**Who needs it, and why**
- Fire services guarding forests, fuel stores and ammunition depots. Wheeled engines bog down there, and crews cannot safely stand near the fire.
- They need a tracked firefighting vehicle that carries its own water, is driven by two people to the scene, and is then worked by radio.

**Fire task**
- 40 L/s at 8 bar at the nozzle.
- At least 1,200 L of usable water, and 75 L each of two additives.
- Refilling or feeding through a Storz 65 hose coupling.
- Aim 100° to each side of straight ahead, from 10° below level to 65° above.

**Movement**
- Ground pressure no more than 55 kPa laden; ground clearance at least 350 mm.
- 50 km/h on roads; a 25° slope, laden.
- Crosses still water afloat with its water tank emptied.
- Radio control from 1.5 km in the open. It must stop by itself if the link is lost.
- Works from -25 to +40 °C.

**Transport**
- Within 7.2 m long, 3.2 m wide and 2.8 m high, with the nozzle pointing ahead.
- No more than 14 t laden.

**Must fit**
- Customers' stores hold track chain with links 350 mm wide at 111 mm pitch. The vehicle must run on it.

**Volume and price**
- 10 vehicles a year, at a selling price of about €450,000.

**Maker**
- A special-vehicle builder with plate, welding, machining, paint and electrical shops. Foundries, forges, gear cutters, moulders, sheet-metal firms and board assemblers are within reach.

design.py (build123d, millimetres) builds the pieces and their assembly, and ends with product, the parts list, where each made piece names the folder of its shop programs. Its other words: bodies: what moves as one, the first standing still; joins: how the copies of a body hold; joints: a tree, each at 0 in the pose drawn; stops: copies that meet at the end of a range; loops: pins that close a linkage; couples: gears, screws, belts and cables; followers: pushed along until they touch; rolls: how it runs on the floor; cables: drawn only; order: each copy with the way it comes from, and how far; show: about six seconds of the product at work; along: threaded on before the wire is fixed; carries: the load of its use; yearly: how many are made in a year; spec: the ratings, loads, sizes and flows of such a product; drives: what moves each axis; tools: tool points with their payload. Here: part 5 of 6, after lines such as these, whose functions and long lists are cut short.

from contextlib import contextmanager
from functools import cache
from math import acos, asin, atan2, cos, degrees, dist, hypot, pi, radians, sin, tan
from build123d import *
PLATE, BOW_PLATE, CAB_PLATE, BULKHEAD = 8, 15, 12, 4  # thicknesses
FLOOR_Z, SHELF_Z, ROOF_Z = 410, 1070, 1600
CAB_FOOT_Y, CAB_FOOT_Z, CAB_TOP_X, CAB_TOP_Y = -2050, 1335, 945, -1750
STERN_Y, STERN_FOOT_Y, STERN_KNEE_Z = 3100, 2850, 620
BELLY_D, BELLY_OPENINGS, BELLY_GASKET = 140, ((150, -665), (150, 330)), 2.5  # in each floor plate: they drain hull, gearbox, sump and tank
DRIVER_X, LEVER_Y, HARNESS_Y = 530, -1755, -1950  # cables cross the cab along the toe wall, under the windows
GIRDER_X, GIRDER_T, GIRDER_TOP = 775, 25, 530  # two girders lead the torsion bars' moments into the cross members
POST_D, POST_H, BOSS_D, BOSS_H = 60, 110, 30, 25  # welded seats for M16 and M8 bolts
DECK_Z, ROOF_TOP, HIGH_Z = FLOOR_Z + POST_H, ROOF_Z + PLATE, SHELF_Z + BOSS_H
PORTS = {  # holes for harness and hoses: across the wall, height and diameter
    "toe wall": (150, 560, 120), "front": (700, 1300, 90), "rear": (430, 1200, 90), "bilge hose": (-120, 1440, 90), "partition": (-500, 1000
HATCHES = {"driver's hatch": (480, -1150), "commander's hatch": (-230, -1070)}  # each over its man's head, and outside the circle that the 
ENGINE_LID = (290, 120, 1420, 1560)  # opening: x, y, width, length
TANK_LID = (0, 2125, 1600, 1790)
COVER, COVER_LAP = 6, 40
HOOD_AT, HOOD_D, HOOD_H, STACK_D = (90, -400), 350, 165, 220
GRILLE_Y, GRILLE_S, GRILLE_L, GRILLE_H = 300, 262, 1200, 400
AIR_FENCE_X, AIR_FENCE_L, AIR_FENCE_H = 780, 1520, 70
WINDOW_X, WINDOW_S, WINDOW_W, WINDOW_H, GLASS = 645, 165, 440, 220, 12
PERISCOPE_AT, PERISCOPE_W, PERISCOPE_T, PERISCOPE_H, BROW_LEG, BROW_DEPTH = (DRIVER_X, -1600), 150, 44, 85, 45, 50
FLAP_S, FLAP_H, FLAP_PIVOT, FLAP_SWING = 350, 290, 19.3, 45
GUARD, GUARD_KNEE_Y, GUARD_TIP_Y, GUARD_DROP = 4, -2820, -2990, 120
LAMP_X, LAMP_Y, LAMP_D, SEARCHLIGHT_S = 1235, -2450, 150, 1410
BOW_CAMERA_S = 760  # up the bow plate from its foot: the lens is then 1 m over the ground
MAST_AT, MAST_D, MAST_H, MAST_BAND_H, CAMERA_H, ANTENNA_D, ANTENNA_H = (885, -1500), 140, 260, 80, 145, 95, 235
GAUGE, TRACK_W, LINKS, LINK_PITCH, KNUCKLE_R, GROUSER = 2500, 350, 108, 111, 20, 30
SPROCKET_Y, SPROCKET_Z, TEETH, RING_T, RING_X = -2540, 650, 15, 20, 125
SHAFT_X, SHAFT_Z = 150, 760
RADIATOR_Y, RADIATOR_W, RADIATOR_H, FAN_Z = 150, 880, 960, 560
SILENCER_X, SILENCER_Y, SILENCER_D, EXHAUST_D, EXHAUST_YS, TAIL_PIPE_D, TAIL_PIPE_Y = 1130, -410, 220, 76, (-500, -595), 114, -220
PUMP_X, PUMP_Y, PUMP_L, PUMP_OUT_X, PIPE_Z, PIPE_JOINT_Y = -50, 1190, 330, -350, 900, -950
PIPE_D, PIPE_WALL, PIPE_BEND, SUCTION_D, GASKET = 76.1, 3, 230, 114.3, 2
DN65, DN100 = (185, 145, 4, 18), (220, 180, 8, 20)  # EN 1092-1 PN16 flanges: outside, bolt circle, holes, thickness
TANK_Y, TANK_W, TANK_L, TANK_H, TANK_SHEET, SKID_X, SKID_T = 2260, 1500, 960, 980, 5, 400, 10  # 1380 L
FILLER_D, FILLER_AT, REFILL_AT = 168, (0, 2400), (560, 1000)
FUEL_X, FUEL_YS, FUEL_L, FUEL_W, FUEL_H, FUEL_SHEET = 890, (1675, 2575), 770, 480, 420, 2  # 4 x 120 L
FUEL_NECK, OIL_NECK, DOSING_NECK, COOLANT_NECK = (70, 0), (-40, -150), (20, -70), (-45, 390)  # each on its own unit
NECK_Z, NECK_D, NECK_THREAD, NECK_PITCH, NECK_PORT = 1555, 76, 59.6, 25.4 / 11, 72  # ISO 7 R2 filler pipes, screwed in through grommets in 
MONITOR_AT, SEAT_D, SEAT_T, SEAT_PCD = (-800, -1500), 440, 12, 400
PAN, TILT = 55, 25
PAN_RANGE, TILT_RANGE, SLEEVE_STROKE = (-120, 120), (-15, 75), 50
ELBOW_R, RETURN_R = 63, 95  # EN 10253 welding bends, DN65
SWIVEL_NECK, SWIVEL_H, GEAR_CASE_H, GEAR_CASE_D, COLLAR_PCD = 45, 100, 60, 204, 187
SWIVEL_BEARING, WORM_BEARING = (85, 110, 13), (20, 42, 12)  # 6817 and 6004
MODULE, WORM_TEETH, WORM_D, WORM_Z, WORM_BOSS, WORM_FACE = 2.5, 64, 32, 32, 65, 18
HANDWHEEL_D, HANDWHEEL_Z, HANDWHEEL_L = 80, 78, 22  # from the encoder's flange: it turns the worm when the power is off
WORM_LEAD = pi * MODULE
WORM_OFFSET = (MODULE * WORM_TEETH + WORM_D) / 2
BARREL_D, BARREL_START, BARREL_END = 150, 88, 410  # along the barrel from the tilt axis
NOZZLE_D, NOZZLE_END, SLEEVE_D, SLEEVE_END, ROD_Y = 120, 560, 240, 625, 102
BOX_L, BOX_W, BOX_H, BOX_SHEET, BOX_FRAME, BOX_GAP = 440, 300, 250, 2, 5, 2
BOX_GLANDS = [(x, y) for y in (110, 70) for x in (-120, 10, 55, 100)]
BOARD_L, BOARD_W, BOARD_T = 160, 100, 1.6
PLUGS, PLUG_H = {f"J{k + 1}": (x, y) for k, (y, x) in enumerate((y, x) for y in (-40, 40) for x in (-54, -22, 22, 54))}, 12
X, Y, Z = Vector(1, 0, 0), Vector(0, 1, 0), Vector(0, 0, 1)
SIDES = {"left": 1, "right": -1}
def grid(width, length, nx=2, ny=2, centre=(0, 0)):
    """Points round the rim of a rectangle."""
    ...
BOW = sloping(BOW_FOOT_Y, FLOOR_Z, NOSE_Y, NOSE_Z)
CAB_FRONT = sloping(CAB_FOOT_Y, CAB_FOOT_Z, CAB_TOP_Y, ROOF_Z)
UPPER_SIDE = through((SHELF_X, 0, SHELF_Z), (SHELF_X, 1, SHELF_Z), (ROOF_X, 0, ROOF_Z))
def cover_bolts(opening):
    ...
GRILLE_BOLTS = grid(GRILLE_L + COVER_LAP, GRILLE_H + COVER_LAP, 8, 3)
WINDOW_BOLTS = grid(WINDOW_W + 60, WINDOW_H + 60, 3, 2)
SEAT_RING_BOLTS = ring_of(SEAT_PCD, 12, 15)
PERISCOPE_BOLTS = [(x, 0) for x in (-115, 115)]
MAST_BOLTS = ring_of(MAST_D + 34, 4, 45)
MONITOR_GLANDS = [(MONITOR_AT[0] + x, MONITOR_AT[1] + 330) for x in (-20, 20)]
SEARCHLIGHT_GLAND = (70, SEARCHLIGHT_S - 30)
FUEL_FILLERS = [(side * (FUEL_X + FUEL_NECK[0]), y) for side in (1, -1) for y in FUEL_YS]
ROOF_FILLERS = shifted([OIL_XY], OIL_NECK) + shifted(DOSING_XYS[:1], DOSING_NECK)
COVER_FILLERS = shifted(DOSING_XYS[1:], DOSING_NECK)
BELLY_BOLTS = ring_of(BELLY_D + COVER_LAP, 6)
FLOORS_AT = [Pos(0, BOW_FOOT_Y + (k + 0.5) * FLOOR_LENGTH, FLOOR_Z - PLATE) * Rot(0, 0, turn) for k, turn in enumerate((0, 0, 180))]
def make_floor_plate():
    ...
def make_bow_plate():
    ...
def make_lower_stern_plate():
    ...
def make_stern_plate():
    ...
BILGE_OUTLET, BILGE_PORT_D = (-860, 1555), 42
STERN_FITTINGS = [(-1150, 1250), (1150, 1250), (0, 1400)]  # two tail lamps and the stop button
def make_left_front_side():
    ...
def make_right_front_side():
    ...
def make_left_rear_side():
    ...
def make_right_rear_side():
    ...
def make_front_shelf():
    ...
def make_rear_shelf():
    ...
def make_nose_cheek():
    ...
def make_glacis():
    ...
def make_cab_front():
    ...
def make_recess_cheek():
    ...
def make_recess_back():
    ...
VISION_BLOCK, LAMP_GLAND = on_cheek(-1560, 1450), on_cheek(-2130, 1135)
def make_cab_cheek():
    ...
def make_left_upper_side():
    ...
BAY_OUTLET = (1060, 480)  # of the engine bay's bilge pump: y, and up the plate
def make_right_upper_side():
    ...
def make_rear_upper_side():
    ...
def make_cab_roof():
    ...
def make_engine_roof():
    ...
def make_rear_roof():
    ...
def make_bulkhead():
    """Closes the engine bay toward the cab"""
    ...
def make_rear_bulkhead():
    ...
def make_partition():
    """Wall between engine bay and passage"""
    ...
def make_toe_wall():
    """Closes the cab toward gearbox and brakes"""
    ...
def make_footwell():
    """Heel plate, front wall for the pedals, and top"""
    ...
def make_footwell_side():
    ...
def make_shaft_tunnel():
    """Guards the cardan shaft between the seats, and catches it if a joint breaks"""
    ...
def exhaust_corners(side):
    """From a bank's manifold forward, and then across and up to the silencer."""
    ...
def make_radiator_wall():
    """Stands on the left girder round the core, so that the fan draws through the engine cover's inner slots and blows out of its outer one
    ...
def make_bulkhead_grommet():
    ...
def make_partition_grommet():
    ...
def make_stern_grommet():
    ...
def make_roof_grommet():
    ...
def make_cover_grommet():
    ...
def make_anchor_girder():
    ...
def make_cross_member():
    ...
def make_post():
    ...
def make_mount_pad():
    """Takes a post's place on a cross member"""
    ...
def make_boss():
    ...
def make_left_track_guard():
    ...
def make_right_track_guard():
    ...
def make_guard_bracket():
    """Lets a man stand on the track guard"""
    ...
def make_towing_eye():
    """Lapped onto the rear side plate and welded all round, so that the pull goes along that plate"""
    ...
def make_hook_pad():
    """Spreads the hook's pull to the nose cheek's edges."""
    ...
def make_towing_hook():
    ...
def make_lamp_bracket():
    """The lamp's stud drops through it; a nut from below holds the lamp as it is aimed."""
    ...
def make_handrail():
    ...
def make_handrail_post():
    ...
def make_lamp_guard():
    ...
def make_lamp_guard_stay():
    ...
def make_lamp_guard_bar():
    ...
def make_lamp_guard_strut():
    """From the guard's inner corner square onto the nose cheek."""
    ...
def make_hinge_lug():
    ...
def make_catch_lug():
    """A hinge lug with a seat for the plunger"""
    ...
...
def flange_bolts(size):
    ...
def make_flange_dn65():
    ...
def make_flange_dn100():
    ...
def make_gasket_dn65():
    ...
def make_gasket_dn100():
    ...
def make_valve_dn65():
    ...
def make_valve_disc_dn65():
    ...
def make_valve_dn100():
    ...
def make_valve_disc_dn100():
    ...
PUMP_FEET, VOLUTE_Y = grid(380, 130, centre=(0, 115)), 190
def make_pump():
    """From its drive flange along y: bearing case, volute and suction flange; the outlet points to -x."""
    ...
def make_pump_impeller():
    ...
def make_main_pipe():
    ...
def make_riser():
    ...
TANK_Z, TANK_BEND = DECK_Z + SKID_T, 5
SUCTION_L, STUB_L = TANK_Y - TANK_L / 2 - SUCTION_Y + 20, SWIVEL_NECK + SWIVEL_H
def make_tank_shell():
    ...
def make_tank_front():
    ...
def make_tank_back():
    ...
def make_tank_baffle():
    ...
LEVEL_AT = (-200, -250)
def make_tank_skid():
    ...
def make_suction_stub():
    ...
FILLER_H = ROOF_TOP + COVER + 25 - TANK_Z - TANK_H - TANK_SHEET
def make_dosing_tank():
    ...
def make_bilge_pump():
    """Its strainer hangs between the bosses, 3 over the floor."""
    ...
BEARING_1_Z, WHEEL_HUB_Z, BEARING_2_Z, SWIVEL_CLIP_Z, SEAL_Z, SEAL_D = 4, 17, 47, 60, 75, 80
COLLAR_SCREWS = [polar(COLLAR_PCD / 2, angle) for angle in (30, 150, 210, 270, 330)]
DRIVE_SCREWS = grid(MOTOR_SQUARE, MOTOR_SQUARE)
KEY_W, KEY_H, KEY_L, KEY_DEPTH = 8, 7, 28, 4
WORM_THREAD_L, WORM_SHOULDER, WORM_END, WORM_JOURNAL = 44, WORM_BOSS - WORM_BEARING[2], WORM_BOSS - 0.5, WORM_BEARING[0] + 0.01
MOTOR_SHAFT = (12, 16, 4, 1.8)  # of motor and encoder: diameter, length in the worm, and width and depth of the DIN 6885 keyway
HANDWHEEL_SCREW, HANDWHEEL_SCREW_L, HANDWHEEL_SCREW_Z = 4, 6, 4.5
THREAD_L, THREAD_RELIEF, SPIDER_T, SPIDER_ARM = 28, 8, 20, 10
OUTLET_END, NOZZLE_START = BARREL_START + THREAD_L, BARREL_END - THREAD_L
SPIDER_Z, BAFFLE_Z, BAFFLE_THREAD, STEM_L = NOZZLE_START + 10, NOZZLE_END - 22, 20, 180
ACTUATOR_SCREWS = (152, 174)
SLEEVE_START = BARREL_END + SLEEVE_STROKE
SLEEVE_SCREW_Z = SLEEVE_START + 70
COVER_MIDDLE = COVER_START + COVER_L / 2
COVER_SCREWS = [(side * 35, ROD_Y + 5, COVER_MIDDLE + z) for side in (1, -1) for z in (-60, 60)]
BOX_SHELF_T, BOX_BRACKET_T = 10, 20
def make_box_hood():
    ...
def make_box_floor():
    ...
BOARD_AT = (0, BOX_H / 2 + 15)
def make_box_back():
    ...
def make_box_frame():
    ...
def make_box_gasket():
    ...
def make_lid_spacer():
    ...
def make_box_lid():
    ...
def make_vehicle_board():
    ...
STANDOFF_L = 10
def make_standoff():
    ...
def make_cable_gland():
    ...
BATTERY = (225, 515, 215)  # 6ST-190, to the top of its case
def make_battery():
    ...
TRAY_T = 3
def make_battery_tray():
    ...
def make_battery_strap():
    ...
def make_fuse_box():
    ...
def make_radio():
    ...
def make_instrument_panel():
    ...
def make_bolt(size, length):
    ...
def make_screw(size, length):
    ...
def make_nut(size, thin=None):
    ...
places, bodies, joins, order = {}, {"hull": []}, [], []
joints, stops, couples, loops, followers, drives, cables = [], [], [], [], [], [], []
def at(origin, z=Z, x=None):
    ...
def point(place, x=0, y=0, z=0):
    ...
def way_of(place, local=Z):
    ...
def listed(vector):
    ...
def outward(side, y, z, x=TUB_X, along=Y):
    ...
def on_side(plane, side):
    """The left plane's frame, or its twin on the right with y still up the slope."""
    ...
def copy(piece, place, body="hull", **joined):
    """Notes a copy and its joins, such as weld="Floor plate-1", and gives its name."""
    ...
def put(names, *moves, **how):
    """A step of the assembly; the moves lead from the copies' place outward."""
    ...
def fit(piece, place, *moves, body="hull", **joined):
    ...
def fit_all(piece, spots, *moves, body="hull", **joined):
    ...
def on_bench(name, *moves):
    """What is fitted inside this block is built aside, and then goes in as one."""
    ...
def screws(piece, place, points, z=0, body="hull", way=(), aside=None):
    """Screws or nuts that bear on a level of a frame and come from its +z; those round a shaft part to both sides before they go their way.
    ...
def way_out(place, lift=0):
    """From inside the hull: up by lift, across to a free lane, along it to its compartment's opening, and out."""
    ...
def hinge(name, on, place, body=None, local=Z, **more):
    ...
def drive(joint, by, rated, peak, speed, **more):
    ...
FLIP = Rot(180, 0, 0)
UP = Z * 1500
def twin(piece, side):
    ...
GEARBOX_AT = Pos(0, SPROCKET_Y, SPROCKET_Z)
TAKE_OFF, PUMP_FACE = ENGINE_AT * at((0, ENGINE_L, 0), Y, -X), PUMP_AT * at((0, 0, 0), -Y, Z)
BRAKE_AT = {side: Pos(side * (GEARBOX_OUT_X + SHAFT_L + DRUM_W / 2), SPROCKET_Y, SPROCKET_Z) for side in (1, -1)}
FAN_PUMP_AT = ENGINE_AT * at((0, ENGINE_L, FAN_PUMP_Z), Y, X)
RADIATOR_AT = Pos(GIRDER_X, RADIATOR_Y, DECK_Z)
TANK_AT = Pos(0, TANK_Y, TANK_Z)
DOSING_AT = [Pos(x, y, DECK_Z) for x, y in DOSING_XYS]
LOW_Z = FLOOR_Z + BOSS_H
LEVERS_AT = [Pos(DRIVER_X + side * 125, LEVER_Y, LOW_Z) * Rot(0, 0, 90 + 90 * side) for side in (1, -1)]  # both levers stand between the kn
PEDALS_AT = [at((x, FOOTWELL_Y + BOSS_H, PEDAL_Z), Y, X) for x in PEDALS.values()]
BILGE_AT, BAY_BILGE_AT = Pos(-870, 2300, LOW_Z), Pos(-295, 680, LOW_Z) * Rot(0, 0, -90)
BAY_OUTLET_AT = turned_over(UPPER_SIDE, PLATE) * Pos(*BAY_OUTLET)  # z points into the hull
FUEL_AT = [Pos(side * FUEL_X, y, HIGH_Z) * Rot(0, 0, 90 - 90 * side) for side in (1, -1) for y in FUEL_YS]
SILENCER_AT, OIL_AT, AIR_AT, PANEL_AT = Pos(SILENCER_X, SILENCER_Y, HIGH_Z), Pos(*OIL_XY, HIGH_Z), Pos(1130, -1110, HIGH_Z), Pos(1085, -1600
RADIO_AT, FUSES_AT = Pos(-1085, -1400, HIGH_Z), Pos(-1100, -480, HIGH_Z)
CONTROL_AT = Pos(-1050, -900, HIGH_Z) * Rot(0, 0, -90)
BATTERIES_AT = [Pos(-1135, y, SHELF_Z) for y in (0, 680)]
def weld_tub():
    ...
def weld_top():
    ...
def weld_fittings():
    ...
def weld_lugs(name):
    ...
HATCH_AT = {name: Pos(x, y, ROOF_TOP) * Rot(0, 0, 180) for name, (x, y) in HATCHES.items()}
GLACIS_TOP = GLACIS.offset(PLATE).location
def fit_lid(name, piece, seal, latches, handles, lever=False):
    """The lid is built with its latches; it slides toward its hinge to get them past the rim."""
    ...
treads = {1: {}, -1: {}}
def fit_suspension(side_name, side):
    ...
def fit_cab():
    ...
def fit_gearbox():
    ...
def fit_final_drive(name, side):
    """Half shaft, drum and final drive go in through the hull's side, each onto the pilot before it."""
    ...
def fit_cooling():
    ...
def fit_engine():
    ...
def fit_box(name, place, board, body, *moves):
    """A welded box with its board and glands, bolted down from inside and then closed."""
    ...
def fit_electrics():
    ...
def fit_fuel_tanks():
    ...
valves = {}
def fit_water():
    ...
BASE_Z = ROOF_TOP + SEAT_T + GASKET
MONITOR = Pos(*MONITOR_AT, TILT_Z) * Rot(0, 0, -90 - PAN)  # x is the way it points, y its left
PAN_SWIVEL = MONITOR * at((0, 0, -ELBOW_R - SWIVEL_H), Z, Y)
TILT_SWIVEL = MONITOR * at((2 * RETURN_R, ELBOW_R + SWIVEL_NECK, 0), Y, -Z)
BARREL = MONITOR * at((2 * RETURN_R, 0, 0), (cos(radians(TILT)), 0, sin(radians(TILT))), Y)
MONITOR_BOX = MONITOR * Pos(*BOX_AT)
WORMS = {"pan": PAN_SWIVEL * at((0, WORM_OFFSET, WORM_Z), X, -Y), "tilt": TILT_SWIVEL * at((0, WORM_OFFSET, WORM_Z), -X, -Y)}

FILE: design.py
def fit_swivel(name, place, spigot, inner):
    """Gear case, bearings and worm wheel go on the spigot; then the worm with its motor and encoder."""
    out, shaft, body = way_of(place), WORMS[name], f"{name} worm"
    case = fit("Gear case", place, out * 200, body="pan")
    seat = place * Pos(0, 0, BEARING_1_Z)
    put([copy("Swivel bearing inner", seat, inner, press=spigot), copy("Swivel bearing outer", seat, "pan", press=case)], out * 200)
    fit("Wheel key", place * at((SWIVEL_BEARING[0] / 2 - KEY_DEPTH, 0, WORM_Z), X, Z), way_of(place, X) * 10, out * 200, body=inner)
    wheel = fit("Worm wheel", place, out * 200, body=inner)
    seat = place * Pos(0, 0, BEARING_2_Z)
    rings = [copy("Swivel bearing inner", seat, inner, press=spigot), copy("Swivel bearing outer", seat, "pan")]
    put(rings, out * 200)
    fit("Swivel circlip", place * Pos(0, 0, SWIVEL_CLIP_Z + 0.05), out * 200, body=inner)
    worm = copy("Worm", shaft, body)
    put([worm], way_of(shaft) * 200, lead=WORM_LEAD, at=listed(shaft.position))
    for end, piece in ((shaft, f"{name.title()} motor"), (shaft * FLIP, "Encoder")):
        seat, face = end * Pos(0, 0, WORM_SHOULDER), end * Pos(0, 0, WORM_BOSS)
        put([copy("Worm bearing inner", seat, body, press=worm), copy("Worm bearing outer", seat, "pan", press=case)], way_of(end) * 50)
        pair = [copy(piece, face, "pan"), copy(f"{piece} shaft", face, body)]
        put(pair, way_of(end) * 30, way_of(place, Y) * 200)
        screws("Screw M5x16", face, DRIVE_SCREWS, 8, "pan")
        if piece != "Encoder":  # 0.48 Nm x 12 or 0.32 Nm x 28, then x 64 through a worm of 42%; the board limits the peak by the pulse width
            drive(name, pair, *{"pan": (150, 300, 23), "tilt": (190, 300, 10)}[name])
    hinge(body, "pan", shaft)
    couples.append({"follows": body, "drive": name, "ratio": WORM_TEETH * {"pan": -1, "tilt": 1}[name], "between": [worm, wheel]})
    return rings[1]


def fit_barrel():
    jet, up = way_of(BARREL), way_of(BARREL, Y)
    with on_bench("barrel", jet * 200):
        fit("Barrel", BARREL, body="tilt")
        fit("Hose washer", BARREL * Pos(0, 0, OUTLET_END), jet * -100, body="tilt")
        fit("Hose washer", BARREL * Pos(0, 0, NOZZLE_START - 2), jet * 100, body="tilt")
        with on_bench("nozzle", jet * 300):
            nozzle = fit("Nozzle body", BARREL, body="tilt")
            fit("Nozzle spider", BARREL * Pos(0, 0, SPIDER_Z), jet * -100, body="tilt", weld=nozzle)
            with on_bench("nozzle stem", jet * 300):
                fit("Nozzle stem", BARREL * Pos(0, 0, BAFFLE_Z + BAFFLE_THREAD - 2), body="tilt")
                fit("Nut M12", BARREL * Pos(0, 0, SPIDER_Z + SPIDER_T), jet * -100, body="tilt")
                fit("Nut M12", BARREL * Pos(0, 0, BAFFLE_Z) * FLIP, jet * 100, body="tilt")
                fit("Nozzle baffle", BARREL, jet * 100, body="tilt")
            fit("Nut M12", BARREL * Pos(0, 0, SPIDER_Z) * FLIP, jet * -100, body="tilt")
        pair = [copy("Sleeve actuator", BARREL, "tilt"), copy("Sleeve actuator rod", BARREL * Pos(0, ROD_Y, 0), "spray")]
        put(pair, up * 200)
        screws("Screw M6x20", BARREL * at((0, BARREL_D / 2, 0), Y, -X), [(0, z) for z in ACTUATOR_SCREWS], 8, "tilt")
        for half in (BARREL, BARREL * Pos(0, 0, 2 * COVER_MIDDLE) * Rot(0, 180, 0)):
            fit("Actuator cover", half, way_of(half, X) * -60, body="tilt")
        for side in (1, -1):
            fit_all("Screw M5x10", [BARREL * at((x + side * 1.5, y, z), X * side) for x, y, z in COVER_SCREWS if x * side > 0], way_of(BARREL, X) * side * 30, body="tilt")
        sleeve_ = fit("Spray sleeve", BARREL, jet * 300, body="spray")
        fit("Screw M8x90", BARREL * Pos(0, ROD_Y, SLEEVE_SCREW_Z), jet * 300, body="spray")
    joints.append({"name": "spray", "type": "slide", "on": "tilt", "moves": "spray", "at": listed(point(BARREL, z=SLEEVE_START)), "axis": listed(jet), "range": [-SLEEVE_STROKE, 0]})
    stops.extend([{"joint": "spray", "at": -SLEEVE_STROKE, "between": [sleeve_, "Barrel-1"]}, {"joint": "spray", "at": 0, "between": pair[::-1]}])
    drive("spray", pair, 500, 750, 8)


def fit_monitor():
    base, left, ahead = Pos(*MONITOR_AT, BASE_Z), way_of(MONITOR, Y), way_of(MONITOR, X)
    fit("Gasket DN65", Pos(*MONITOR_AT, ROOF_TOP - GASKET), UP)
    fit("Monitor seat", Pos(*MONITOR_AT, ROOF_TOP), UP)
    screws("Bolt M8x20", Pos(*MONITOR_AT, ROOF_TOP), SEAT_RING_BOLTS, SEAT_T)
    fit("Gasket DN65", base * Pos(0, 0, -GASKET), UP)
    with on_bench("monitor", UP):
        spigot = fit("Swivel spigot", PAN_SWIVEL)
        fit("Flange DN65", base, Z * -100, weld=spigot)
        fit_swivel("pan", PAN_SWIVEL, spigot, "hull")
        with on_bench("waterway", Z * 300):
            collar = fit("Swivel collar", PAN_SWIVEL, body="pan")
            elbow = fit("Elbow", MONITOR * at((0, 0, -ELBOW_R), Z, Y), Z * 200, body="pan", weld=collar)
            stub = fit("Pipe stub", MONITOR * at((0, ELBOW_R, 0), Y), left * 200, body="pan", weld=elbow)
            bend = fit("Return bend", MONITOR * at((0, ELBOW_R + STUB_L, 0), Y, X), left * 200, body="pan", weld=stub)
            fit("Swivel collar", TILT_SWIVEL, ahead * 300, body="pan", weld=bend)
            bracket = fit("Box bracket", MONITOR * at((0, BOX_BRACKET_T / 2, 0), -Y, X), Z * 300, body="pan", weld=collar)
            fit("Box shelf", MONITOR_BOX * Pos(0, 0, -BOX_SHELF_T), Z * 300, body="pan", weld=bracket)
            for k, place in enumerate((PAN_SWIVEL, TILT_SWIVEL)):
                fit("Swivel seal", place * Pos(0, 0, SEAL_Z + 2.65), way_of(place) * -60, body="pan", press=f"Swivel collar-{k + 1}")
        screws("Screw M6x20", PAN_SWIVEL, COLLAR_SCREWS, GEAR_CASE_H + 10, "pan")
        with on_bench("tilt joint", left * -45, ahead * 400):
            spigot = fit("Swivel spigot", TILT_SWIVEL, body="tilt")
            elbow = fit("Elbow", BARREL * at((ELBOW_R, 0, 0), -X, Z), left * -200, body="tilt", weld=spigot)
            fit("Outlet nipple", BARREL, way_of(BARREL) * 200, body="tilt", weld=elbow)
            fit_swivel("tilt", TILT_SWIVEL, spigot, "tilt")
        screws("Screw M6x20", TILT_SWIVEL, COLLAR_SCREWS, GEAR_CASE_H + 10, "pan")
        for name, worm in WORMS.items():
            hub = worm * FLIP * Pos(0, 0, WORM_BOSS + HANDWHEEL_Z)
            fit("Handwheel", hub, way_of(hub) * 100, body=f"{name} worm")
            screw = hub * at((-MOTOR_SHAFT[0] / 2 - HANDWHEEL_SCREW_L, 0, HANDWHEEL_SCREW_Z), -X)
            fit("Set screw M4x6", screw, way_of(screw) * 40, body=f"{name} worm")
        fit_barrel()
        fit_box("monitor box", MONITOR_BOX, "Monitor board", "pan", Z * 400)
    for x, y in flange_bolts(DN65):
        fit("Nut M16", base * Pos(x, y, DN65[3]), Vector(x, y, 0) * 3)
    screws("Bolt M16x70", base * FLIP, flange_bolts(DN65), SEAT_T + 2 * GASKET + DN65[3], way=[Y * 430, X * 570, UP], aside=X * 30)
    hinge("pan", "hull", PAN_SWIVEL, range=[angle + PAN for angle in PAN_RANGE])
    hinge("tilt", "pan", TILT_SWIVEL, local=-Z, range=[angle - TILT for angle in TILT_RANGE])


FLAP_OPEN = degrees(atan2(ROOF_Z - CAB_FOOT_Z, CAB_TOP_Y - CAB_FOOT_Y))


def fit_windows():
    face, out = CAB_FRONT.offset(CAB_PLATE).location, CAB_FRONT.z_dir
    for name, side in SIDES.items():
        place, flap = face * Pos(side * WINDOW_X, WINDOW_S, 0), f"{name} flap"
        axis = face * Pos(side * WINDOW_X, FLAP_S, FLAP_PIVOT)
        raised = axis * Rot(-FLAP_OPEN, 0, 0)
        with on_bench(flap, out * 300):
            leaf = fit("Window flap", raised * Pos(0, -20 - FLAP_H / 2, 5), body=flap)
            for x in (-170, 170):
                pair = [copy("Flap hinge foot", axis * Pos(x, 0, 0), weld=twin("Cab front", side)), copy("Flap hinge leaf", raised * Pos(x, 0, 0), flap, weld=leaf)]
                put(pair, Z * 200)
        hinge(flap, "hull", axis, local=-X, range=[-FLAP_OPEN, FLAP_SWING - FLAP_OPEN], holds_by=pair)
        stops.append({"joint": flap, "at": FLAP_SWING - FLAP_OPEN, "between": [pair[1], twin("Cab front", side)]})
        way = (out * 18, Y * -500)
        fit("Window spacer", place, *way)
        gasket = fit("Window gasket", place * Pos(0, 0, -1), *way, glue=twin("Cab front", side))
        fit("Windscreen", place * Pos(0, 0, 3), *way, glue=gasket)
        fit("Window frame", place * Pos(0, 0, GLASS + 3), *way)
        screws("Bolt M8x30", place, WINDOW_BOLTS, GLASS + 7)
        block_at = on_side(VISION_BLOCK, side)
        fit("Vision block", block_at, way_of(block_at) * 200, glue=twin("Cab cheek", side))
    periscope = Pos(*PERISCOPE_AT, ROOF_Z)
    fit("Periscope", periscope, *way_out(periscope, -100))
    screws("Bolt M8x16", periscope * FLIP, PERISCOPE_BOLTS, PLATE, way=way_out(periscope, -100))


LAMPS_AT = [Pos(LAMP_X, LAMP_Y, SHELF_Z + POST_H), Pos(-LAMP_X, LAMP_Y, SHELF_Z + POST_H), GLACIS_TOP * Pos(0, SEARCHLIGHT_S, POST_H)]
HULL_GLANDS = [on_side(LAMP_GLAND, 1), on_side(LAMP_GLAND, -1), GLACIS_TOP * Pos(*SEARCHLIGHT_GLAND, 0), *[Pos(x, y, ROOF_TOP) for x, y in MONITOR_GLANDS]]
MAST = Pos(*MAST_AT, ROOF_TOP)
BOW_CAMERA_AT = BOW.offset(BOW_PLATE).location * Pos(0, BOW_CAMERA_S, 0)
HATCH_SWITCHES = [place * Pos(*HATCH_SWITCH_AT, PLATE) for place in HATCH_AT.values()]


def fit_outside():
    for place in (floor * Pos(*opening) * FLIP for floor in FLOORS_AT for opening in BELLY_OPENINGS):
        fit("Belly gasket", place * Pos(0, 0, -0.25), Z * -200)
        fit("Belly cover", place * Pos(0, 0, BELLY_GASKET), Z * -200)
        screws("Bolt M8x20", place, BELLY_BOLTS, BELLY_GASKET + PLATE)
    for place, side in zip(LAMPS_AT, (-1, 1, 0)):
        put([copy("Lamp", place), copy("Lamp glass", place)], *([Z * 27, X * side * 40, UP] if side else [way_of(place) * 300]))
        screws("Nut M16", place * FLIP, [(0, 0)], PLATE, way=[X * 130, UP])
    for place in HULL_GLANDS:
        fit("Cable gland", place, way_of(place) * 50)
    for piece, (x, z) in zip(("Tail lamp", "Tail lamp", "Stop button"), STERN_FITTINGS):
        fit(piece, at((x, STERN_Y + PLATE, z), Y), Y * 200)
    fit("Bow camera", BOW_CAMERA_AT, way_of(BOW_CAMERA_AT) * 200)
    grille = UPPER_SIDE.offset(PLATE).location * Pos(GRILLE_Y, GRILLE_S, 0)
    fit("Side grille", grille, X * 300)
    screws("Bolt M8x12", grille, GRILLE_BOLTS, GUARD)
    for piece, opening, thickness in (("Engine cover", ENGINE_LID, PLATE), ("Tank cover", TANK_LID, COVER)):
        x, y, width, length = opening
        with on_bench(piece.lower(), UP):
            cover_ = fit(piece, Pos(0, 0, ROOF_TOP))
            fit_all("Handle", [Pos(x + dx, y + dy, ROOF_TOP + thickness) for dx, dy in grid(width / 2, length - 160)], UP, weld=cover_)
            if opening is ENGINE_LID:
                stack = fit("Intake stack", Pos(*HOOD_AT, ROOF_TOP + thickness), UP, weld=cover_)
                fit("Intake hood", Pos(*HOOD_AT, ROOF_TOP + thickness + HOOD_H) * FLIP, UP, weld=stack)
                fit("Air fence", outward(1, y, ROOF_TOP + thickness, AIR_FENCE_X), UP, weld=cover_)
                weld_lugs("engine lid")
        screws("Bolt M8x16", Pos(0, 0, ROOF_TOP), cover_bolts(opening), thickness)
    for ring, plate, z, cap, spots in (("Roof grommet", "Rear roof-1", ROOF_Z, "Fuel cap", FUEL_FILLERS), ("Roof grommet", "Engine roof-1", ROOF_Z, "Breather cap", ROOF_FILLERS),
                                       ("Cover grommet", "Tank cover-1", ROOF_TOP, "Breather cap", COVER_FILLERS)):
        fit_all(ring, [Pos(x, y, z) for x, y in spots], UP, press=plate)
        fit_all(cap, [Pos(x, y, NECK_Z) for x, y in spots], UP)
    fit("Filler cap", Pos(*FILLER_AT, TANK_Z + TANK_H + TANK_SHEET + FILLER_H), UP, press="Filler neck-1")
    with on_bench("mast", UP):
        foot = fit("Mast foot", MAST)
        fit("Mast tube", MAST * Pos(0, 0, 12), UP, weld=foot)
    screws("Bolt M8x20", MAST, MAST_BOLTS, 12)
    head = MAST * Pos(0, 0, 12 + MAST_H)
    with on_bench("mast head", UP):
        fit("Mast head", head)
        fit("Camera", head * Pos(0, 0, MAST_BAND_H), UP)
        screws("Screw M6x25", head * FLIP, CAMERA_SCREWS, 12 - MAST_BAND_H)
        fit("Antenna", head * Pos(0, 0, MAST_BAND_H + CAMERA_H), UP)
    for x, y in MAST_SET_SCREWS:
        fit("Set screw M8x12", head * at((x, y, 15), (x, y, 0)), (x, y, 0))
    fit_all("Hatch switch", HATCH_SWITCHES, UP)
    for name in HATCHES:
        fit_lid(name, "Hatch ring", "Hatch seal", [0], [Rot(0, 0, 60) * Pos(0, 225)], lever=True)
    for name in SIDES:
        fit_lid(f"{name} door", "Rear door", "Door seal", [0], [Pos(0, 200)], lever=True)
    fit_lid("gearbox lid", "Gearbox lid", "Gearbox lid seal", BOW_LID_LATCHES, [Pos(x, 240) for x in (-650, 650)])  # a handle each for two men
    fit_lid("engine lid", "Engine lid", "Engine lid seal", [0], [Pos(0, 170)])
    fit_lid("wave deflector", "Wave deflector", "Deflector pad", [], [])


def fit_tracks():
    for name, side in SIDES.items():
        chain = copy(f"{name.title()} track", Pos(side * GAUGE / 2, 0, 0))
        put([chain], in_place="wound")  # 108 links, laid round the wheels and closed by a pin, drawn as one piece
        for wheel, tread in treads[side].items():
            couples.append({"follows": wheel, "drive": f"{name} sprocket", "between": [tread, f"Sprocket ring-{2 - side}"], "belt": chain})


weld_tub()
weld_top()
weld_fittings()
for side_name, side_sign in SIDES.items():
    fit_suspension(side_name, side_sign)
fit_electrics()
fit_cab()
fit_gearbox()
for side_name, side_sign in SIDES.items():
    fit_final_drive(side_name, side_sign)
fit_cooling()
fit_engine()
fit_fuel_tanks()
fit_water()
fit_monitor()
fit_windows()
fit_outside()
fit_tracks()


# ---------------------------------------------------------------- cables and hoses
# Rails: 24 V from two 190 Ah batteries and the 120 A generator, through the master switch (300 A) to the fuse box.
#   Control rail, 24 V 15 A: vehicle board, radio, cameras, panel, pedals, hatch switches and lamps; 3.3 V, and 12 V for the bridges' gates, are made on the boards.
#   Bilge rail, 24 V 2 x 15 A: a fuse and a cable for each bilge pump, which its own float switch starts.
#   Drive rail, 24 V 80 A, behind the two stop contactors, with a fuse and a cable from the fuse box for each branch:
#     bow, 30 A, 6 mm2: two lever servos, two gearbox servos, and the two brakes' proportional valves and speed pickups;
#     engine, 15 A, 2.5 mm2: clutch and throttle servos and the pump's flow control;
#     stern, 20 A, 4 mm2: three water valves, two metering pumps, pressure and level sensors;
#     monitor, 15 A, 2.5 mm2: its board.
#   These units have their own drivers; from the first of a branch, one cable takes rail and CAN bus on from unit to unit.
# Stop: a four-core cable runs from the fuse box to each of the buttons on panel and stern, which lie in series in both contactor coils. The fuel
#   solenoid and the reservoir's dump valve are fed from the drive rail too, so a button, or the vehicle board on loss of link in remote mode,
#   stops the engine and lets the springs apply both brakes.
# Vehicle board: J1 supply, J2 contactor coils and the drive rail coming back, J3 radio, J4 panel (supply and bus, with lamps and dump valve),
#   J5 monitor bus, J6 engine (start relay, fuel solenoid, bus), J7 bow bus, J8 stern bus.
# Panel: it reports its own switches, the pedals and the hatch switches on the bus. In manual mode the board follows these and the levers, without radio.
#   While a hatch is open, or the encoders find the nozzle under LOWEST_TILT, the board sets the pump's flow to zero and shuts the monitor valve.
#   An open hatch also switches the monitor's motors off.
# Monitor board: J1 supply, J2 bus, J3 pan motor, J4 tilt motor, J5 sleeve actuator (a bridge each; a shunt limits pan and tilt to their peak), J6 and J7 the encoders.
# Oil: the main pump and the fire pump's motor form a closed loop, 143 L/min in 25 mm bores; the fan pump turns the fan whenever the engine runs.
#   The fan's return and both case drains pass the cooler on their way to the tank.
# Hoses, exhaust pipes and pull cables are listed with the cables, without their end fittings and clips
def cable(d, *corners, finish="black rubber"):
    """Through its corners with bends of 3.5 diameters; a corner is a point on the hull, or (body, point)."""
    on = [c[0] if isinstance(c, tuple) and len(c) == 2 else "hull" for c in corners]
    points = [Vector(c[1] if body != "hull" else c) for body, c in zip(on, corners)]
    ways = [(b - a).normalized() for a, b in zip(points, points[1:])]
    through = [(on[0], points[0], ways[0])]
    for body, p, before, after in zip(on[1:], points[1:], ways, ways[1:]):
        tangent = 3.5 * d * tan(radians(before.get_angle(after)) / 2)
        through += [(body, p - before * tangent, before), (body, p + after * tangent, after)]
    through.append((on[-1], points[-1], ways[-1]))
    cables.append({"d": d, "finish": finish, "through": [[body, listed(p), listed(way)] for body, p, way in through]})


def run(start, *moves):
    """Corners from a start: each move sets some of x, y and z anew."""
    corners = [Vector(start)]
    for move in moves:
        corner = Vector(move.get("x", corners[-1].X), move.get("y", corners[-1].Y), move.get("z", corners[-1].Z))
        corners += [corner] * ((corner - corners[-1]).length > 25)
    return corners


def to(**coordinates):
    return coordinates


def from_board(box, plug, gland):
    """From a plug of the board to the outer end of a gland."""
    (x, y), (plug_x, plug_y) = BOX_GLANDS[gland], PLUGS[plug]
    start = (-BOARD_AT[0] - plug_x, STANDOFF_L + BOARD_T + PLUG_H - BOX_W / 2, BOARD_AT[1] + plug_y)
    return [point(box, *p) for p in run(start, to(y=-80), to(x=x, y=10, z=y - 20), to(y=y), to(z=-25))]


def from_control_box(plug, gland, *moves, d=8):
    *inside, outlet = from_board(CONTROL_AT, plug, gland)
    cable(d, *inside, *run(outlet, *moves)[1:])


def from_monitor_box(plug, gland, *moves, then=()):
    *inside, outlet = from_board(MONITOR_BOX, plug, gland)
    outside = [point(MONITOR, *p) for p in run(point(MONITOR.inverse(), *outlet), *moves)[1:]]
    cable(8, *[("pan", p) for p in inside + outside], *then)


def wire_supply():
    top, fuses = SHELF_Z + TRAY_T + BATTERY[2] + 22, FUSES_AT.position
    (minus_1, plus_1), (minus_2, plus_2) = [[point(place, x, BATTERY[1] / 2 - 40, top - SHELF_Z) for x in (-75, 75)] for place in BATTERIES_AT]
    cable(14, *run(plus_1, to(z=top + 60), to(x=minus_2.X, y=minus_2.Y), to(z=top)))
    cable(14, *run(plus_2, to(z=top + 90), to(x=fuses.X + 55, y=fuses.Y + 55), to(z=fuses.Z + 130)), finish="red rubber")
    cable(14, *run(minus_1, to(z=top + 60), to(x=fuses.X - 55, y=fuses.Y + 55), to(z=fuses.Z + 130)))
    face, port = fuses + X * 85, PORTS["partition"][1]
    cable(14, *run(face + (0, 0, 110), to(x=-700), to(x=-560, z=port + 25), to(x=-345), to(z=570), to(x=420), to(z=770), to(y=-290)), finish="red rubber")  # starter
    cable(14, *run(face + (0, -25, 110), to(x=-700), to(x=-560, z=port + 25), to(x=-345), to(z=570), to(x=SHAFT_X), to(z=SHAFT_Z - 98)))  # its return
    cable(10, *run(face + (0, 15, 110), to(x=-700), to(x=-560, z=port + 20), to(x=-400), to(z=1160), to(y=810), to(x=SHAFT_X), to(y=750)), finish="red rubber")  # generator
    stern = STERN_Y + PLATE
    for k, (x, z) in enumerate(STERN_FITTINGS):
        lane = (to(x=-900 + 15 * k), to(z=1040), to(y=stern - 80 - 15 * k))
        rise = (to(z=z), to(x=x)) if x < 0 else (to(z=1500), to(x=x), to(z=z))
        cable(7, *run(face + (0, 40 + 15 * k, 70), *lane, *rise, to(y=stern)))
    cable(8, *run(face + (0, 60, 30), to(x=-930), to(z=900), to(y=BILGE_AT.position.Y - 120), to(x=BILGE_AT.position.X, y=BILGE_AT.position.Y), to(z=LOW_Z + 210)))
    cable(8, *run(face + (0, 5, 45), to(x=-700), to(x=-560, z=port - 25), to(x=-425), to(z=720), to(y=BAY_BILGE_AT.position.Y), to(x=BAY_BILGE_AT.position.X), to(z=LOW_Z + 210)))
    panel, valve, servo = PANEL_AT.position, valves["monitor valve"].position, point(LEVERS_AT[1], -38)
    cable(7, *run(face + (0, -65, 110), to(x=-930), to(z=1380), to(y=-1650), to(z=1290), to(y=HARNESS_Y), to(x=945), to(y=panel.Y + 30, z=1345), to(x=panel.X), to(z=panel.Z + 190)))  # the panel's stop button
    cable(12, *run(face + (0, -15, 30), to(x=-900), to(x=-690, y=-700, z=950), to(y=HARNESS_Y), to(z=630), to(x=210), to(y=servo.Y), to(x=servo.X)), finish="red rubber")  # bow branch
    cable(10, *run(face + (0, -30, 45), to(x=-700), to(x=-560, z=port - 5), to(x=-380), to(z=730), to(y=-150), to(x=SHAFT_X - 200)), finish="red rubber")  # engine branch
    cable(10, *run(face + (0, 25, 30), to(x=-800), to(y=1100), to(x=valve.X - 25), to(y=valve.Y - 60)), finish="red rubber")  # stern branch


def wire_hull():
    fuses, panel, radio = FUSES_AT.position, PANEL_AT.position, RADIO_AT.position
    from_control_box("J1", 0, to(z=1020), to(y=fuses.Y - 50), to(z=fuses.Z + 40), to(x=fuses.X + 85))
    from_control_box("J2", 4, to(z=1020), to(x=-920, y=fuses.Y - 70), to(z=fuses.Z + 40), to(x=fuses.X + 85))
    from_control_box("J3", 7, to(z=1020), to(y=radio.Y), to(z=radio.Z + 40), to(x=radio.X + 60))
    from_control_box("J4", 3, to(z=1000), to(y=-1600), to(z=1275), to(y=HARNESS_Y), to(x=930), to(y=panel.Y, z=1330), to(x=panel.X), to(z=panel.Z + 190))
    from_control_box("J6", 5, to(z=975), to(x=-900, y=PORTS["partition"][0]), to(x=-405), to(z=700), to(y=-150), to(x=SHAFT_X - 200))
    from_control_box("J7", 6, to(z=980), to(x=-900, y=HARNESS_Y + 20), to(z=655), to(x=230), to(y=LEVER_Y), to(x=point(LEVERS_AT[1], -38).X))
    from_control_box("J8", 1, to(z=1000), to(y=1100), to(z=1100), to(x=valves["monitor valve"].position.X), to(y=PUMP_Y + VOLUTE_Y - 60))
    wall_x, wall_z, _ = PORTS["toe wall"]
    left, right = (place.position - Y * 60 for place in LEVERS_AT)
    cable(12, *run(right + Z * 45, to(y=right.Y - 45), to(x=left.X), to(y=left.Y)))  # the bow branch goes on from unit to unit
    servos = [point(GEARBOX_AT, x, y + 25, GEARBOX_TOP + 150) for x, y in GEARBOX_SERVOS]
    cable(12, *run((left.X, left.Y, wall_z), to(y=left.Y - 45), to(x=wall_x), to(y=-2080), to(x=servos[1].X), to(z=servos[1].Z), to(y=servos[1].Y + 35)))
    cable(10, *run(servos[1] - X * 35, to(x=servos[0].X + 35)))
    for side, servo in zip((-1, 1), servos):
        valve = point(BRAKE_AT[side], 0, 225, BRAKE_VALVE_Z + 25)
        cable(8, *run(servo + X * side * 35, to(x=valve.X), to(y=valve.Y), to(z=valve.Z)))  # brake valve and speed pickup
    cable(8, *run((SHAFT_X - 110, 750, 1050), to(y=870), to(z=SHAFT_Z + 45)))  # flow control
    monitor, tank, refill = (tuple(point(place, 250)) for place in valves.values())
    stern_bus = [monitor, (PUMP_X, 1380, 965), tank, (610, 1462, 1510), (610, 1135, 1510), tuple(point(TANK_AT, *LEVEL_AT, TANK_H + TANK_SHEET + 40)), refill]
    for a, b in zip(stern_bus, stern_bus[1:]):  # monitor valve, pressure sensor, tank valve, metering pumps, level sensor, refill valve
        cable(10, *run(Vector(a) + Y * 10, to(z=max(a[2], b[2]) + 38), to(x=b[0]), to(y=b[1] - 10), to(z=b[2])))
    cable(7, *run(panel + (0, 85, 100), to(y=panel.Y + 150), to(x=AIR_AT.position.X, y=AIR_AT.position.Y - 290), to(y=AIR_AT.position.Y - 250)))  # dump valve
    cable(6, BOW_CAMERA_AT.position, point(BOW_CAMERA_AT, z=-75), *run((30, -2700, 950), to(y=-2100), to(z=wall_z + 40), to(x=wall_x), to(y=HARNESS_Y - 20), to(x=20), to(z=1215),
                                                                       to(x=990), to(y=-1790), to(x=panel.X), to(y=panel.Y - 85)))  # bow camera, over the gearbox and through the toe wall
    for k, place in enumerate(PEDALS_AT):
        top = point(place, 0, -35, 45)
        cable(6, *run(panel + (-55, -70, 70 + 15 * k), to(x=960), to(y=HARNESS_Y - 20), to(x=top.X), to(z=top.Z + 35), to(y=top.Y), to(z=top.Z)))
    for k, place in enumerate(HATCH_SWITCHES):
        cable(5, *run(point(place, z=-HATCH_SWITCH_L), to(z=1540), *[to(x=120), to(y=-800)] * k, to(x=panel.X - 15 * k), to(y=-1400), to(y=panel.Y + 60, z=1360), to(z=panel.Z + 190)))
    for k, (gland, lamp) in enumerate(zip(HULL_GLANDS, LAMPS_AT)):
        inside, outside, back = point(gland, z=-60), point(gland, z=55), point(lamp, 0, 65, LAMP_RISE)
        lead = run(panel + (-55, -60 + 15 * k, 30), to(x=900 - 20 * k), to(y=HARNESS_Y + 15 * k), to(x=(1030, -1030, inside.X)[k]), *[to(y=-2030)] * (k < 2))
        behind = [back + Y * 50] if k < 2 else [point(lamp, 70, 100, LAMP_RISE), point(lamp, 0, 100, LAMP_RISE)]
        cable(6, *lead, inside, outside, *behind, back)
    for k in (-1, 1):  # camera and antenna
        cable(8, *run(radio + (0, 15 * k, 70), to(z=1245 + 10 * k), to(x=-900), to(y=HARNESS_Y), to(x=MAST_AT[0]), to(y=MAST_AT[1] - 8 * k),
                      to(z=ROOF_TOP + 12 + MAST_H + MAST_BAND_H)))


def wire_monitor():
    pan_worm, tilt_x, tilt_y, under = WORM_Z - SWIVEL_H - ELBOW_R, 2 * RETURN_R - WORM_OFFSET, ELBOW_R + SWIVEL_NECK + WORM_Z, -62
    from_monitor_box("J3", 3, to(z=pan_worm + 22))
    from_monitor_box("J6", 5, to(z=pan_worm), to(y=-95), to(x=-WORM_OFFSET - 22))
    from_monitor_box("J4", 7, to(z=under + 10), to(x=50, y=88), to(z=150), to(x=tilt_x - 17, y=tilt_y - 20))
    from_monitor_box("J7", 2, to(z=under), to(x=-10), to(x=tilt_x - 21, y=tilt_y - 7, z=-90))
    from_monitor_box("J5", 6, to(z=under), to(x=65, y=72), to(z=120), then=[("tilt", point(BARREL, 0, 150, 60)), ("tilt", point(BARREL, 0, 150, 185))])
    *inside, outlet = from_board(CONTROL_AT, "J5", 2)
    feeds = [run(FUSES_AT.position + (85, -40, 75), to(x=-870), to(y=MONITOR_GLANDS[0][1], x=MONITOR_GLANDS[0][0]))[::-1],
             (inside + run(outlet, to(z=1020), to(x=MONITOR_GLANDS[1][0], y=MONITOR_GLANDS[1][1]))[1:])[::-1]]
    for k, ((x, y), feed) in enumerate(zip(MONITOR_GLANDS, feeds)):  # each with a loop of slack for the whole pan
        loop = [point(MONITOR, -300 - 12 * k, -120, -60 - 15 * k), point(MONITOR, -330, -330, -40 - 15 * k), (x, y, ROOF_TOP + 130)]
        from_monitor_box(("J1", "J2")[k], 4 * k, to(z=-50 - 15 * k), then=loop + feed)

def lay_oil_hoses():
    pump, motor, fan_pump, tank = point(TAKE_OFF, 0, PUMP_CASE_H / 2, PUMP_PORT), point(PUMP_FACE, 0, 80, MOTOR_PORT), FAN_PUMP_AT.position, OIL_AT.position
    (rear_x, rear_z, _), (port_y, port_z, _) = PORTS["rear"], PORTS["oil tank"]
    for off in (-22, 22):  # the closed loop
        cable(38, *run(pump + X * off, to(z=1090 + off), to(x=motor.X - 160 - off, y=motor.Y), to(z=motor.Z - off), to(x=motor.X)))
    for dz, inlet in ((-20, point(TAKE_OFF, -PUMP_CASE_W / 2, 0, 95)), (20, fan_pump + (45, 50, 0))):  # suction of charge pump and fan pump
        cable(35, *run((tank.X - 105, port_y, port_z + dz), to(x=620 - dz), to(x=420 - dz, y=inlet.Y, z=inlet.Z), to(x=inlet.X)))
    fan, cooler = point(RADIATOR_AT, FAN_MOTOR_X + 25, 50, FAN_Z), point(RADIATOR_AT, -20, 400, 260)
    cable(24, *run(fan_pump + (0, FAN_PUMP_L - 25, 55), to(z=1260), to(x=fan.X), to(y=fan.Y + 400), to(y=fan.Y + 150, z=fan.Z), to(y=fan.Y, z=fan.Z)))
    cable(24, *run(fan - (0, 50, 50), to(z=cooler.Z), to(y=cooler.Y), to(x=cooler.X)))
    cable(24, *run(cooler + (130, 0, 100), to(x=975), to(z=tank.Z - 30), to(x=935, z=tank.Z + 100), to(z=tank.Z + 250), to(x=tank.X - 105)))
    cable(20, *run((PUMP_X, motor.Y + 55, SHAFT_Z + 62), to(z=rear_z - 15), to(x=rear_x), to(y=850), to(x=680, z=cooler.Z + 50), to(y=cooler.Y + 20), to(x=cooler.X)))  # case drains
    cable(20, *run(point(TAKE_OFF, -PUMP_CASE_W / 2, 40, 145), to(x=680, z=cooler.Z - 50), to(y=cooler.Y + 20), to(x=cooler.X)))


def lay_hoses():
    sockets = [point(place, *FUEL_NECK, FUEL_H + 20) for place in FUEL_AT]
    for front, rear in (sockets[:2], sockets[2:]):
        cable(12, front + Y * 38, rear - Y * 38)
    cable(12, sockets[2] + X * 38, sockets[0] - X * 38)
    (rear_x, rear_z, _), (front_x, front_z, _), (wall_x, wall_z, _) = (PORTS[name] for name in ("rear", "front", "toe wall"))
    cable(12, *run(sockets[0] - Y * 38, to(y=1300), to(x=rear_x), to(z=rear_z + 15), to(y=800), to(x=SHAFT_X + 100, z=1050), to(y=750)))
    air = AIR_AT.position + Z * 120
    cable(12, *run(air - X * 115, to(x=front_x, z=front_z), to(y=-420), to(x=SHAFT_X + 250, z=1120), to(y=-290)))  # from the compressor
    for side in (1, -1):
        valve = point(BRAKE_AT[side], 0, 265, BRAKE_VALVE_Z)
        cable(12, *run(air + (-115, -100 + 20 * side, 0), to(x=850 + 10 * side), to(z=wall_z - 20), to(y=-1855 - 10 * side), to(x=wall_x + 20 * side), to(y=-2130 - 10 * side),
                       to(x=-20), to(z=valve.Z + 100), to(x=valve.X), to(z=valve.Z), to(y=valve.Y)))
    header = point(RADIATOR_AT, -90, COOLANT_NECK[1], RADIATOR_H - 40)
    cable(40, *run((SHAFT_X, header.Y, 1230), to(z=header.Z), to(x=header.X)))  # coolant
    cable(40, (SHAFT_X + 190, header.Y, 670), (GIRDER_X - 20, header.Y, 670))
    for side in (1, -1):
        cable(EXHAUST_D, *exhaust_corners(side), finish="steel")
    for k, place in enumerate(DOSING_AT):  # foam solution and hardener, into the suction neck
        cable(16, *run(point(place, -150, 0, 945), to(x=330 + 40 * k), to(y=PUMP_Y + 270 + 20 * k, z=1200), to(z=SHAFT_Z), to(x=PUMP_X + 64)), finish="clear")
    cable(30, *run(point(BILGE_AT, 0, 80, 45), to(y=2500, z=620), to(x=-820, y=2900, z=900), to(x=BILGE_OUTLET[0], y=2950, z=BILGE_OUTLET[1]), to(y=STERN_Y + PLATE)))
    port_x, port_z, _ = PORTS["bilge hose"]
    riser = run(point(BAY_BILGE_AT, 0, 80, 45), to(x=-80), to(x=port_x, y=815, z=720), to(z=port_z), to(y=BAY_OUTLET[0]))
    cable(30, *riser, point(BAY_OUTLET_AT, z=150), BAY_OUTLET_AT.position)
    for (name, side), place in zip(SIDES.items(), LEVERS_AT):  # pull cables from the levers to the steering sets
        eye = point(place, 65, 24 * side, LEVER_AXIS_H + 130)
        cable(10, (f"{name} steering lever", eye), *run(eye, to(y=-1840 - 8 * side), to(x=wall_x + 25 * side, z=wall_z + 20), to(y=-2235), to(x=side * 310), to(z=690),
                                                     to(y=SPROCKET_Y + 165))[1:])


wire_supply()
wire_hull()
wire_monitor()
lay_oil_hoses()
lay_hoses()


def copies(piece, shape):
    return [shape.moved(place) for place in places[piece]]


if __name__ == "__main__":
    assembly = Compound(children=[
        *copies("Floor plate", make_floor_plate()),  # Floor plate
        *copies("Post", make_post()),  # Post
        *copies("Boss", make_boss()),  # Boss
        *copies("Bar anchor", make_bar_anchor()),  # Bar anchor
        *copies("Bar stop", make_bar_stop()),  # Bar stop
        *copies("Cross member", make_cross_member()),  # Cross member
        *copies("Mount pad", make_mount_pad()),  # Mount pad
        *copies("Anchor girder", make_anchor_girder()),  # Anchor girder
        *copies("Seat base", make_seat_base()),  # Seat base
        *copies("Left front side", make_left_front_side()),  # Left front side
        *copies("Left rear side", make_left_rear_side()),  # Left rear side
        *copies("Final drive ring", make_final_drive_ring()),  # Final drive ring
        *copies("Idler doubler", make_idler_doubler()),  # Idler doubler
        *copies("Arm housing", make_arm_housing()),  # Arm housing
        *copies("Housing rib", make_housing_rib()),  # Housing rib
        *copies("Damper stud", make_damper_stud()),  # Damper stud
        *copies("Bump stop", make_bump_stop()),  # Bump stop
        *copies("Tension block", make_tension_block()),  # Tension block
        *copies("Right front side", make_right_front_side()),  # Right front side
        *copies("Right rear side", make_right_rear_side()),  # Right rear side
        *copies("Bow plate", make_bow_plate()),  # Bow plate
        *copies("Lower stern plate", make_lower_stern_plate()),  # Lower stern plate
        *copies("Stern plate", make_stern_plate()),  # Stern plate
        *copies("Front shelf", make_front_shelf()),  # Front shelf
        *copies("Rear shelf", make_rear_shelf()),  # Rear shelf
        *copies("Battery tray", make_battery_tray()),  # Battery tray
        *copies("Bulkhead", make_bulkhead()),  # Bulkhead
        *copies("Rear bulkhead", make_rear_bulkhead()),  # Rear bulkhead
        *copies("Partition", make_partition()),  # Partition
        *copies("Radiator wall", make_radiator_wall()),  # Radiator wall
        *copies("Toe wall", make_toe_wall()),  # Toe wall
        *copies("Footwell", make_footwell()),  # Footwell
        *copies("Footwell side", make_footwell_side()),  # Footwell side
        *copies("Shaft tunnel", make_shaft_tunnel()),  # Shaft tunnel
        *copies("Nose cheek", make_nose_cheek()),  # Nose cheek
        *copies("Left upper side", make_left_upper_side()),  # Left upper side
        *copies("Rear upper side", make_rear_upper_side()),  # Rear upper side
        *copies("Cab cheek", make_cab_cheek()),  # Cab cheek
        *copies("Right upper side", make_right_upper_side()),  # Right upper side
        *copies("Glacis", make_glacis()),  # Glacis
        *copies("Recess back", make_recess_back()),  # Recess back
        *copies("Recess cheek", make_recess_cheek()),  # Recess cheek
        *copies("Cab front", make_cab_front()),  # Cab front
        *copies("Cab roof", make_cab_roof()),  # Cab roof
        *copies("Engine roof", make_engine_roof()),  # Engine roof
        *copies("Rear roof", make_rear_roof()),  # Rear roof
        *copies("Left track guard", make_left_track_guard()),  # Left track guard
        *copies("Guard bracket", make_guard_bracket()),  # Guard bracket
        *copies("Towing eye", make_towing_eye()),  # Towing eye
        *copies("Hook pad", make_hook_pad()),  # Hook pad
        *copies("Towing hook", make_towing_hook()),  # Towing hook
        *copies("Lamp bracket", make_lamp_bracket()),  # Lamp bracket
        *copies("Lamp guard", make_lamp_guard()),  # Lamp guard
        *copies("Lamp guard bar", make_lamp_guard_bar()),  # Lamp guard bar
        *copies("Lamp guard stay", make_lamp_guard_stay()),  # Lamp guard stay
        *copies("Lamp guard strut", make_lamp_guard_strut()),  # Lamp guard strut
        *copies("Handrail post", make_handrail_post()),  # Handrail post
        *copies("Handrail", make_handrail()),  # Handrail
        *copies("Vision block brow", make_vision_block_brow()),  # Vision block brow
        *copies("Right track guard", make_right_track_guard()),  # Right track guard
        *copies("Hatch coaming", make_hatch_coaming()),  # Hatch coaming
        *copies("Hatch switch", make_hatch_switch()),  # Hatch switch
        *copies("Hinge lug", make_hinge_lug()),  # Hinge lug
        *copies("Catch lug", make_catch_lug()),  # Catch lug
        *copies("Damper tube", make_damper_tube()),  # Damper tube
        *copies("Damper rod", make_damper_rod()),  # Damper rod
        *copies("Damper circlip", make_damper_circlip()),  # Damper circlip
        *copies("Arm bush", make_arm_bush()),  # Arm bush
        *copies("Swing arm", make_swing_arm()),  # Swing arm
        *copies("Pivot tube", make_pivot_tube()),  # Pivot tube
        *copies("Wheel spindle", make_wheel_spindle()),  # Wheel spindle
        *copies("Pivot seal", make_pivot_seal()),  # Pivot seal
        *copies("Pivot circlip", make_pivot_circlip()),  # Pivot circlip
        *copies("Damper pin", make_damper_pin()),  # Damper pin
        *copies("Damper spacer", make_damper_spacer()),  # Damper spacer
        *copies("Torsion bar", make_torsion_bar()),  # Torsion bar
        *copies("Bar cap", make_bar_cap()),  # Bar cap
        *copies("Bolt M8x20", make_bolt(8, 20)),  # Bolt M8x20
        *copies("Bolt M24x140", make_bolt(24, 140)),  # Bolt M24x140
        *copies("Lock nut", make_lock_nut()),  # Lock nut
        *copies("Idler crank", make_idler_crank()),  # Idler crank
        *copies("Crank shaft", make_crank_shaft()),  # Crank shaft
        *copies("Idler spindle", make_idler_spindle()),  # Idler spindle
        *copies("Grease nipple", make_grease_nipple()),  # Grease nipple
        *copies("Road wheel hub", make_road_wheel_hub()),  # Road wheel hub
        *copies("Road wheel half", make_road_wheel_half()),  # Road wheel half
        *copies("Road wheel web", make_road_wheel_web()),  # Road wheel web
        *copies("Road wheel tyre", make_road_wheel_tyre()),  # Road wheel tyre
        *copies("Wheel bearing inner", make_wheel_bearing_inner()),  # Wheel bearing inner
        *copies("Wheel bearing outer", make_wheel_bearing_outer()),  # Wheel bearing outer
        *copies("Bearing spacer", make_bearing_spacer()),  # Bearing spacer
        *copies("Hub seal", make_hub_seal()),  # Hub seal
        *copies("Hub nut", make_hub_nut()),  # Hub nut
        *copies("Hub cap", make_hub_cap()),  # Hub cap
        *copies("Idler hub", make_idler_hub()),  # Idler hub
        *copies("Idler disc", make_idler_disc()),  # Idler disc
        *copies("Idler rim", make_idler_rim()),  # Idler rim
        *copies("Bulkhead grommet", make_bulkhead_grommet()),  # Bulkhead grommet
        *copies("Partition grommet", make_partition_grommet()),  # Partition grommet
        *copies("Stern grommet", make_stern_grommet()),  # Stern grommet
        *copies("Roof grommet", make_roof_grommet()),  # Roof grommet
        *copies("Cover grommet", make_cover_grommet()),  # Cover grommet
        *copies("Radio", make_radio()),  # Radio
        *copies("Bolt M8x25", make_bolt(8, 25)),  # Bolt M8x25
        *copies("Instrument panel", make_instrument_panel()),  # Instrument panel
        *copies("Air reservoir", make_air_reservoir()),  # Air reservoir
        *copies("Fuse box", make_fuse_box()),  # Fuse box
        *copies("Bilge pump", make_bilge_pump()),  # Bilge pump
        *copies("Box floor", make_box_floor()),  # Box floor
        *copies("Box hood", make_box_hood()),  # Box hood
        *copies("Box back", make_box_back()),  # Box back
        *copies("Box frame", make_box_frame()),  # Box frame
        *copies("Standoff", make_standoff()),  # Standoff
        *copies("Vehicle board", make_vehicle_board()),  # Vehicle board
        *copies("Screw M3x8", make_screw(3, 8)),  # Screw M3x8
        *copies("Cable gland", make_cable_gland()),  # Cable gland
        *copies("Bolt M8x16", make_bolt(8, 16)),  # Bolt M8x16
        *copies("Box gasket", make_box_gasket()),  # Box gasket
        *copies("Lid spacer", make_lid_spacer()),  # Lid spacer
        *copies("Box lid", make_box_lid()),  # Box lid
        *copies("Screw M5x10", make_screw(5, 10)),  # Screw M5x10
        *copies("Battery", make_battery()),  # Battery
        *copies("Battery strap", make_battery_strap()),  # Battery strap
        *copies("Seat", make_seat()),  # Seat
        *copies("Seat rails", make_seat_rails()),  # Seat rails
        *copies("Seat column", make_seat_column()),  # Seat column
        *copies("Pedal base", make_pedal_base()),  # Pedal base
        *copies("Pedal", make_pedal()),  # Pedal
        *copies("Lever servo", make_lever_servo()),  # Lever servo
        *copies("Lever servo output", make_lever_servo_output()),  # Lever servo output
        *copies("Steering lever", make_steering_lever()),  # Steering lever
        *copies("Screw M8x20", make_screw(8, 20)),  # Screw M8x20
        *copies("Final drive", make_final_drive()),  # Final drive
        *copies("Final drive output", make_final_drive_output()),  # Final drive output
        *copies("Final drive input", make_final_drive_input()),  # Final drive input
        *copies("Bolt M16x50", make_bolt(16, 50)),  # Bolt M16x50
        *copies("Brake drum", make_brake_drum()),  # Brake drum
        *copies("Band brake", make_band_brake()),  # Band brake
        *copies("Bolt M16x45", make_bolt(16, 45)),  # Bolt M16x45
        *copies("Sprocket hub", make_sprocket_hub()),  # Sprocket hub
        *copies("Sprocket ring", make_sprocket_ring()),  # Sprocket ring
        *copies("Main gearbox", make_main_gearbox()),  # Main gearbox
        *copies("Left gearbox output", make_left_gearbox_output()),  # Left gearbox output
        *copies("Right gearbox output", make_right_gearbox_output()),  # Right gearbox output
        *copies("Gearbox input", make_gearbox_input()),  # Gearbox input
        *copies("Selector shaft", make_selector_shaft()),  # Selector shaft
        *copies("Gearbox servo", make_gearbox_servo()),  # Gearbox servo
        *copies("Gearbox servo shaft", make_gearbox_servo_shaft()),  # Gearbox servo shaft
        *copies("Half shaft", make_half_shaft()),  # Half shaft
        *copies("Bolt M12x30", make_bolt(12, 30)),  # Bolt M12x30
        *copies("Bolt M12x45", make_bolt(12, 45)),  # Bolt M12x45
        *copies("Cardan shaft", make_cardan_shaft()),  # Cardan shaft
        *copies("Silencer", make_silencer()),  # Silencer
        *copies("Oil tank", make_oil_tank()),  # Oil tank
        *copies("Radiator", make_radiator()),  # Radiator
        *copies("Radiator fan", make_radiator_fan()),  # Radiator fan
        *copies("Engine mount", make_engine_mount()),  # Engine mount
        *copies("Mount bush", make_mount_bush()),  # Mount bush
        *copies("Mount sleeve", make_mount_sleeve()),  # Mount sleeve
        *copies("Mount washer", make_mount_washer()),  # Mount washer
        *copies("Engine", make_engine()),  # Engine
        *copies("Engine shaft", make_engine_shaft()),  # Engine shaft
        *copies("Hydraulic pump", make_hydraulic_pump()),  # Hydraulic pump
        *copies("Pump collar", make_pump_collar()),  # Pump collar
        *copies("Pump collar ring", make_pump_collar_ring()),  # Pump collar ring
        *copies("Fan pump", make_fan_pump()),  # Fan pump
        *copies("Bolt M12x35", make_bolt(12, 35)),  # Bolt M12x35
        *copies("Bolt M16x70", make_bolt(16, 70)),  # Bolt M16x70
        *copies("Bolt M16x100", make_bolt(16, 100)),  # Bolt M16x100
        *copies("Fuel tank pad", make_fuel_tank_pad()),  # Fuel tank pad
        *copies("Fuel tank tray", make_fuel_tank_tray()),  # Fuel tank tray
        *copies("Fuel tank end", make_fuel_tank_end()),  # Fuel tank end
        *copies("Fuel tank top", make_fuel_tank_top()),  # Fuel tank top
        *copies("Fuel socket", make_fuel_socket()),  # Fuel socket
        *copies("Fuel cap", make_fuel_cap()),  # Fuel cap
        *copies("Breather cap", make_breather_cap()),  # Breather cap
        *copies("Riser", make_riser()),  # Riser
        *copies("Flange DN65", make_flange_dn65()),  # Flange DN65
        *copies("Gasket DN65", make_gasket_dn65()),  # Gasket DN65
        *copies("Main pipe", make_main_pipe()),  # Main pipe
        *copies("Bolt M16x60", make_bolt(16, 60)),  # Bolt M16x60
        *copies("Nut M16", make_nut(16)),  # Nut M16
        *copies("Dosing tank", make_dosing_tank()),  # Dosing tank
        *copies("Pump", make_pump()),  # Pump
        *copies("Pump impeller", make_pump_impeller()),  # Pump impeller
        *copies("Hydraulic motor", make_hydraulic_motor()),  # Hydraulic motor
        *copies("Hydraulic motor shaft", make_hydraulic_motor_shaft()),  # Hydraulic motor shaft
        *copies("Valve DN65", make_valve_dn65()),  # Valve DN65
        *copies("Valve disc DN65", make_valve_disc_dn65()),  # Valve disc DN65
        *copies("Bolt M16x40", make_bolt(16, 40)),  # Bolt M16x40
        *copies("Bolt M16x35", make_bolt(16, 35)),  # Bolt M16x35
        *copies("Gasket DN100", make_gasket_dn100()),  # Gasket DN100
        *copies("Valve DN100", make_valve_dn100()),  # Valve DN100
        *copies("Valve disc DN100", make_valve_disc_dn100()),  # Valve disc DN100
        *copies("Tank shell", make_tank_shell()),  # Tank shell
        *copies("Tank skid", make_tank_skid()),  # Tank skid
        *copies("Tank front", make_tank_front()),  # Tank front
        *copies("Tank back", make_tank_back()),  # Tank back
        *copies("Tank baffle", make_tank_baffle()),  # Tank baffle
        *copies("Suction stub", make_suction_stub()),  # Suction stub
        *copies("Flange DN100", make_flange_dn100()),  # Flange DN100
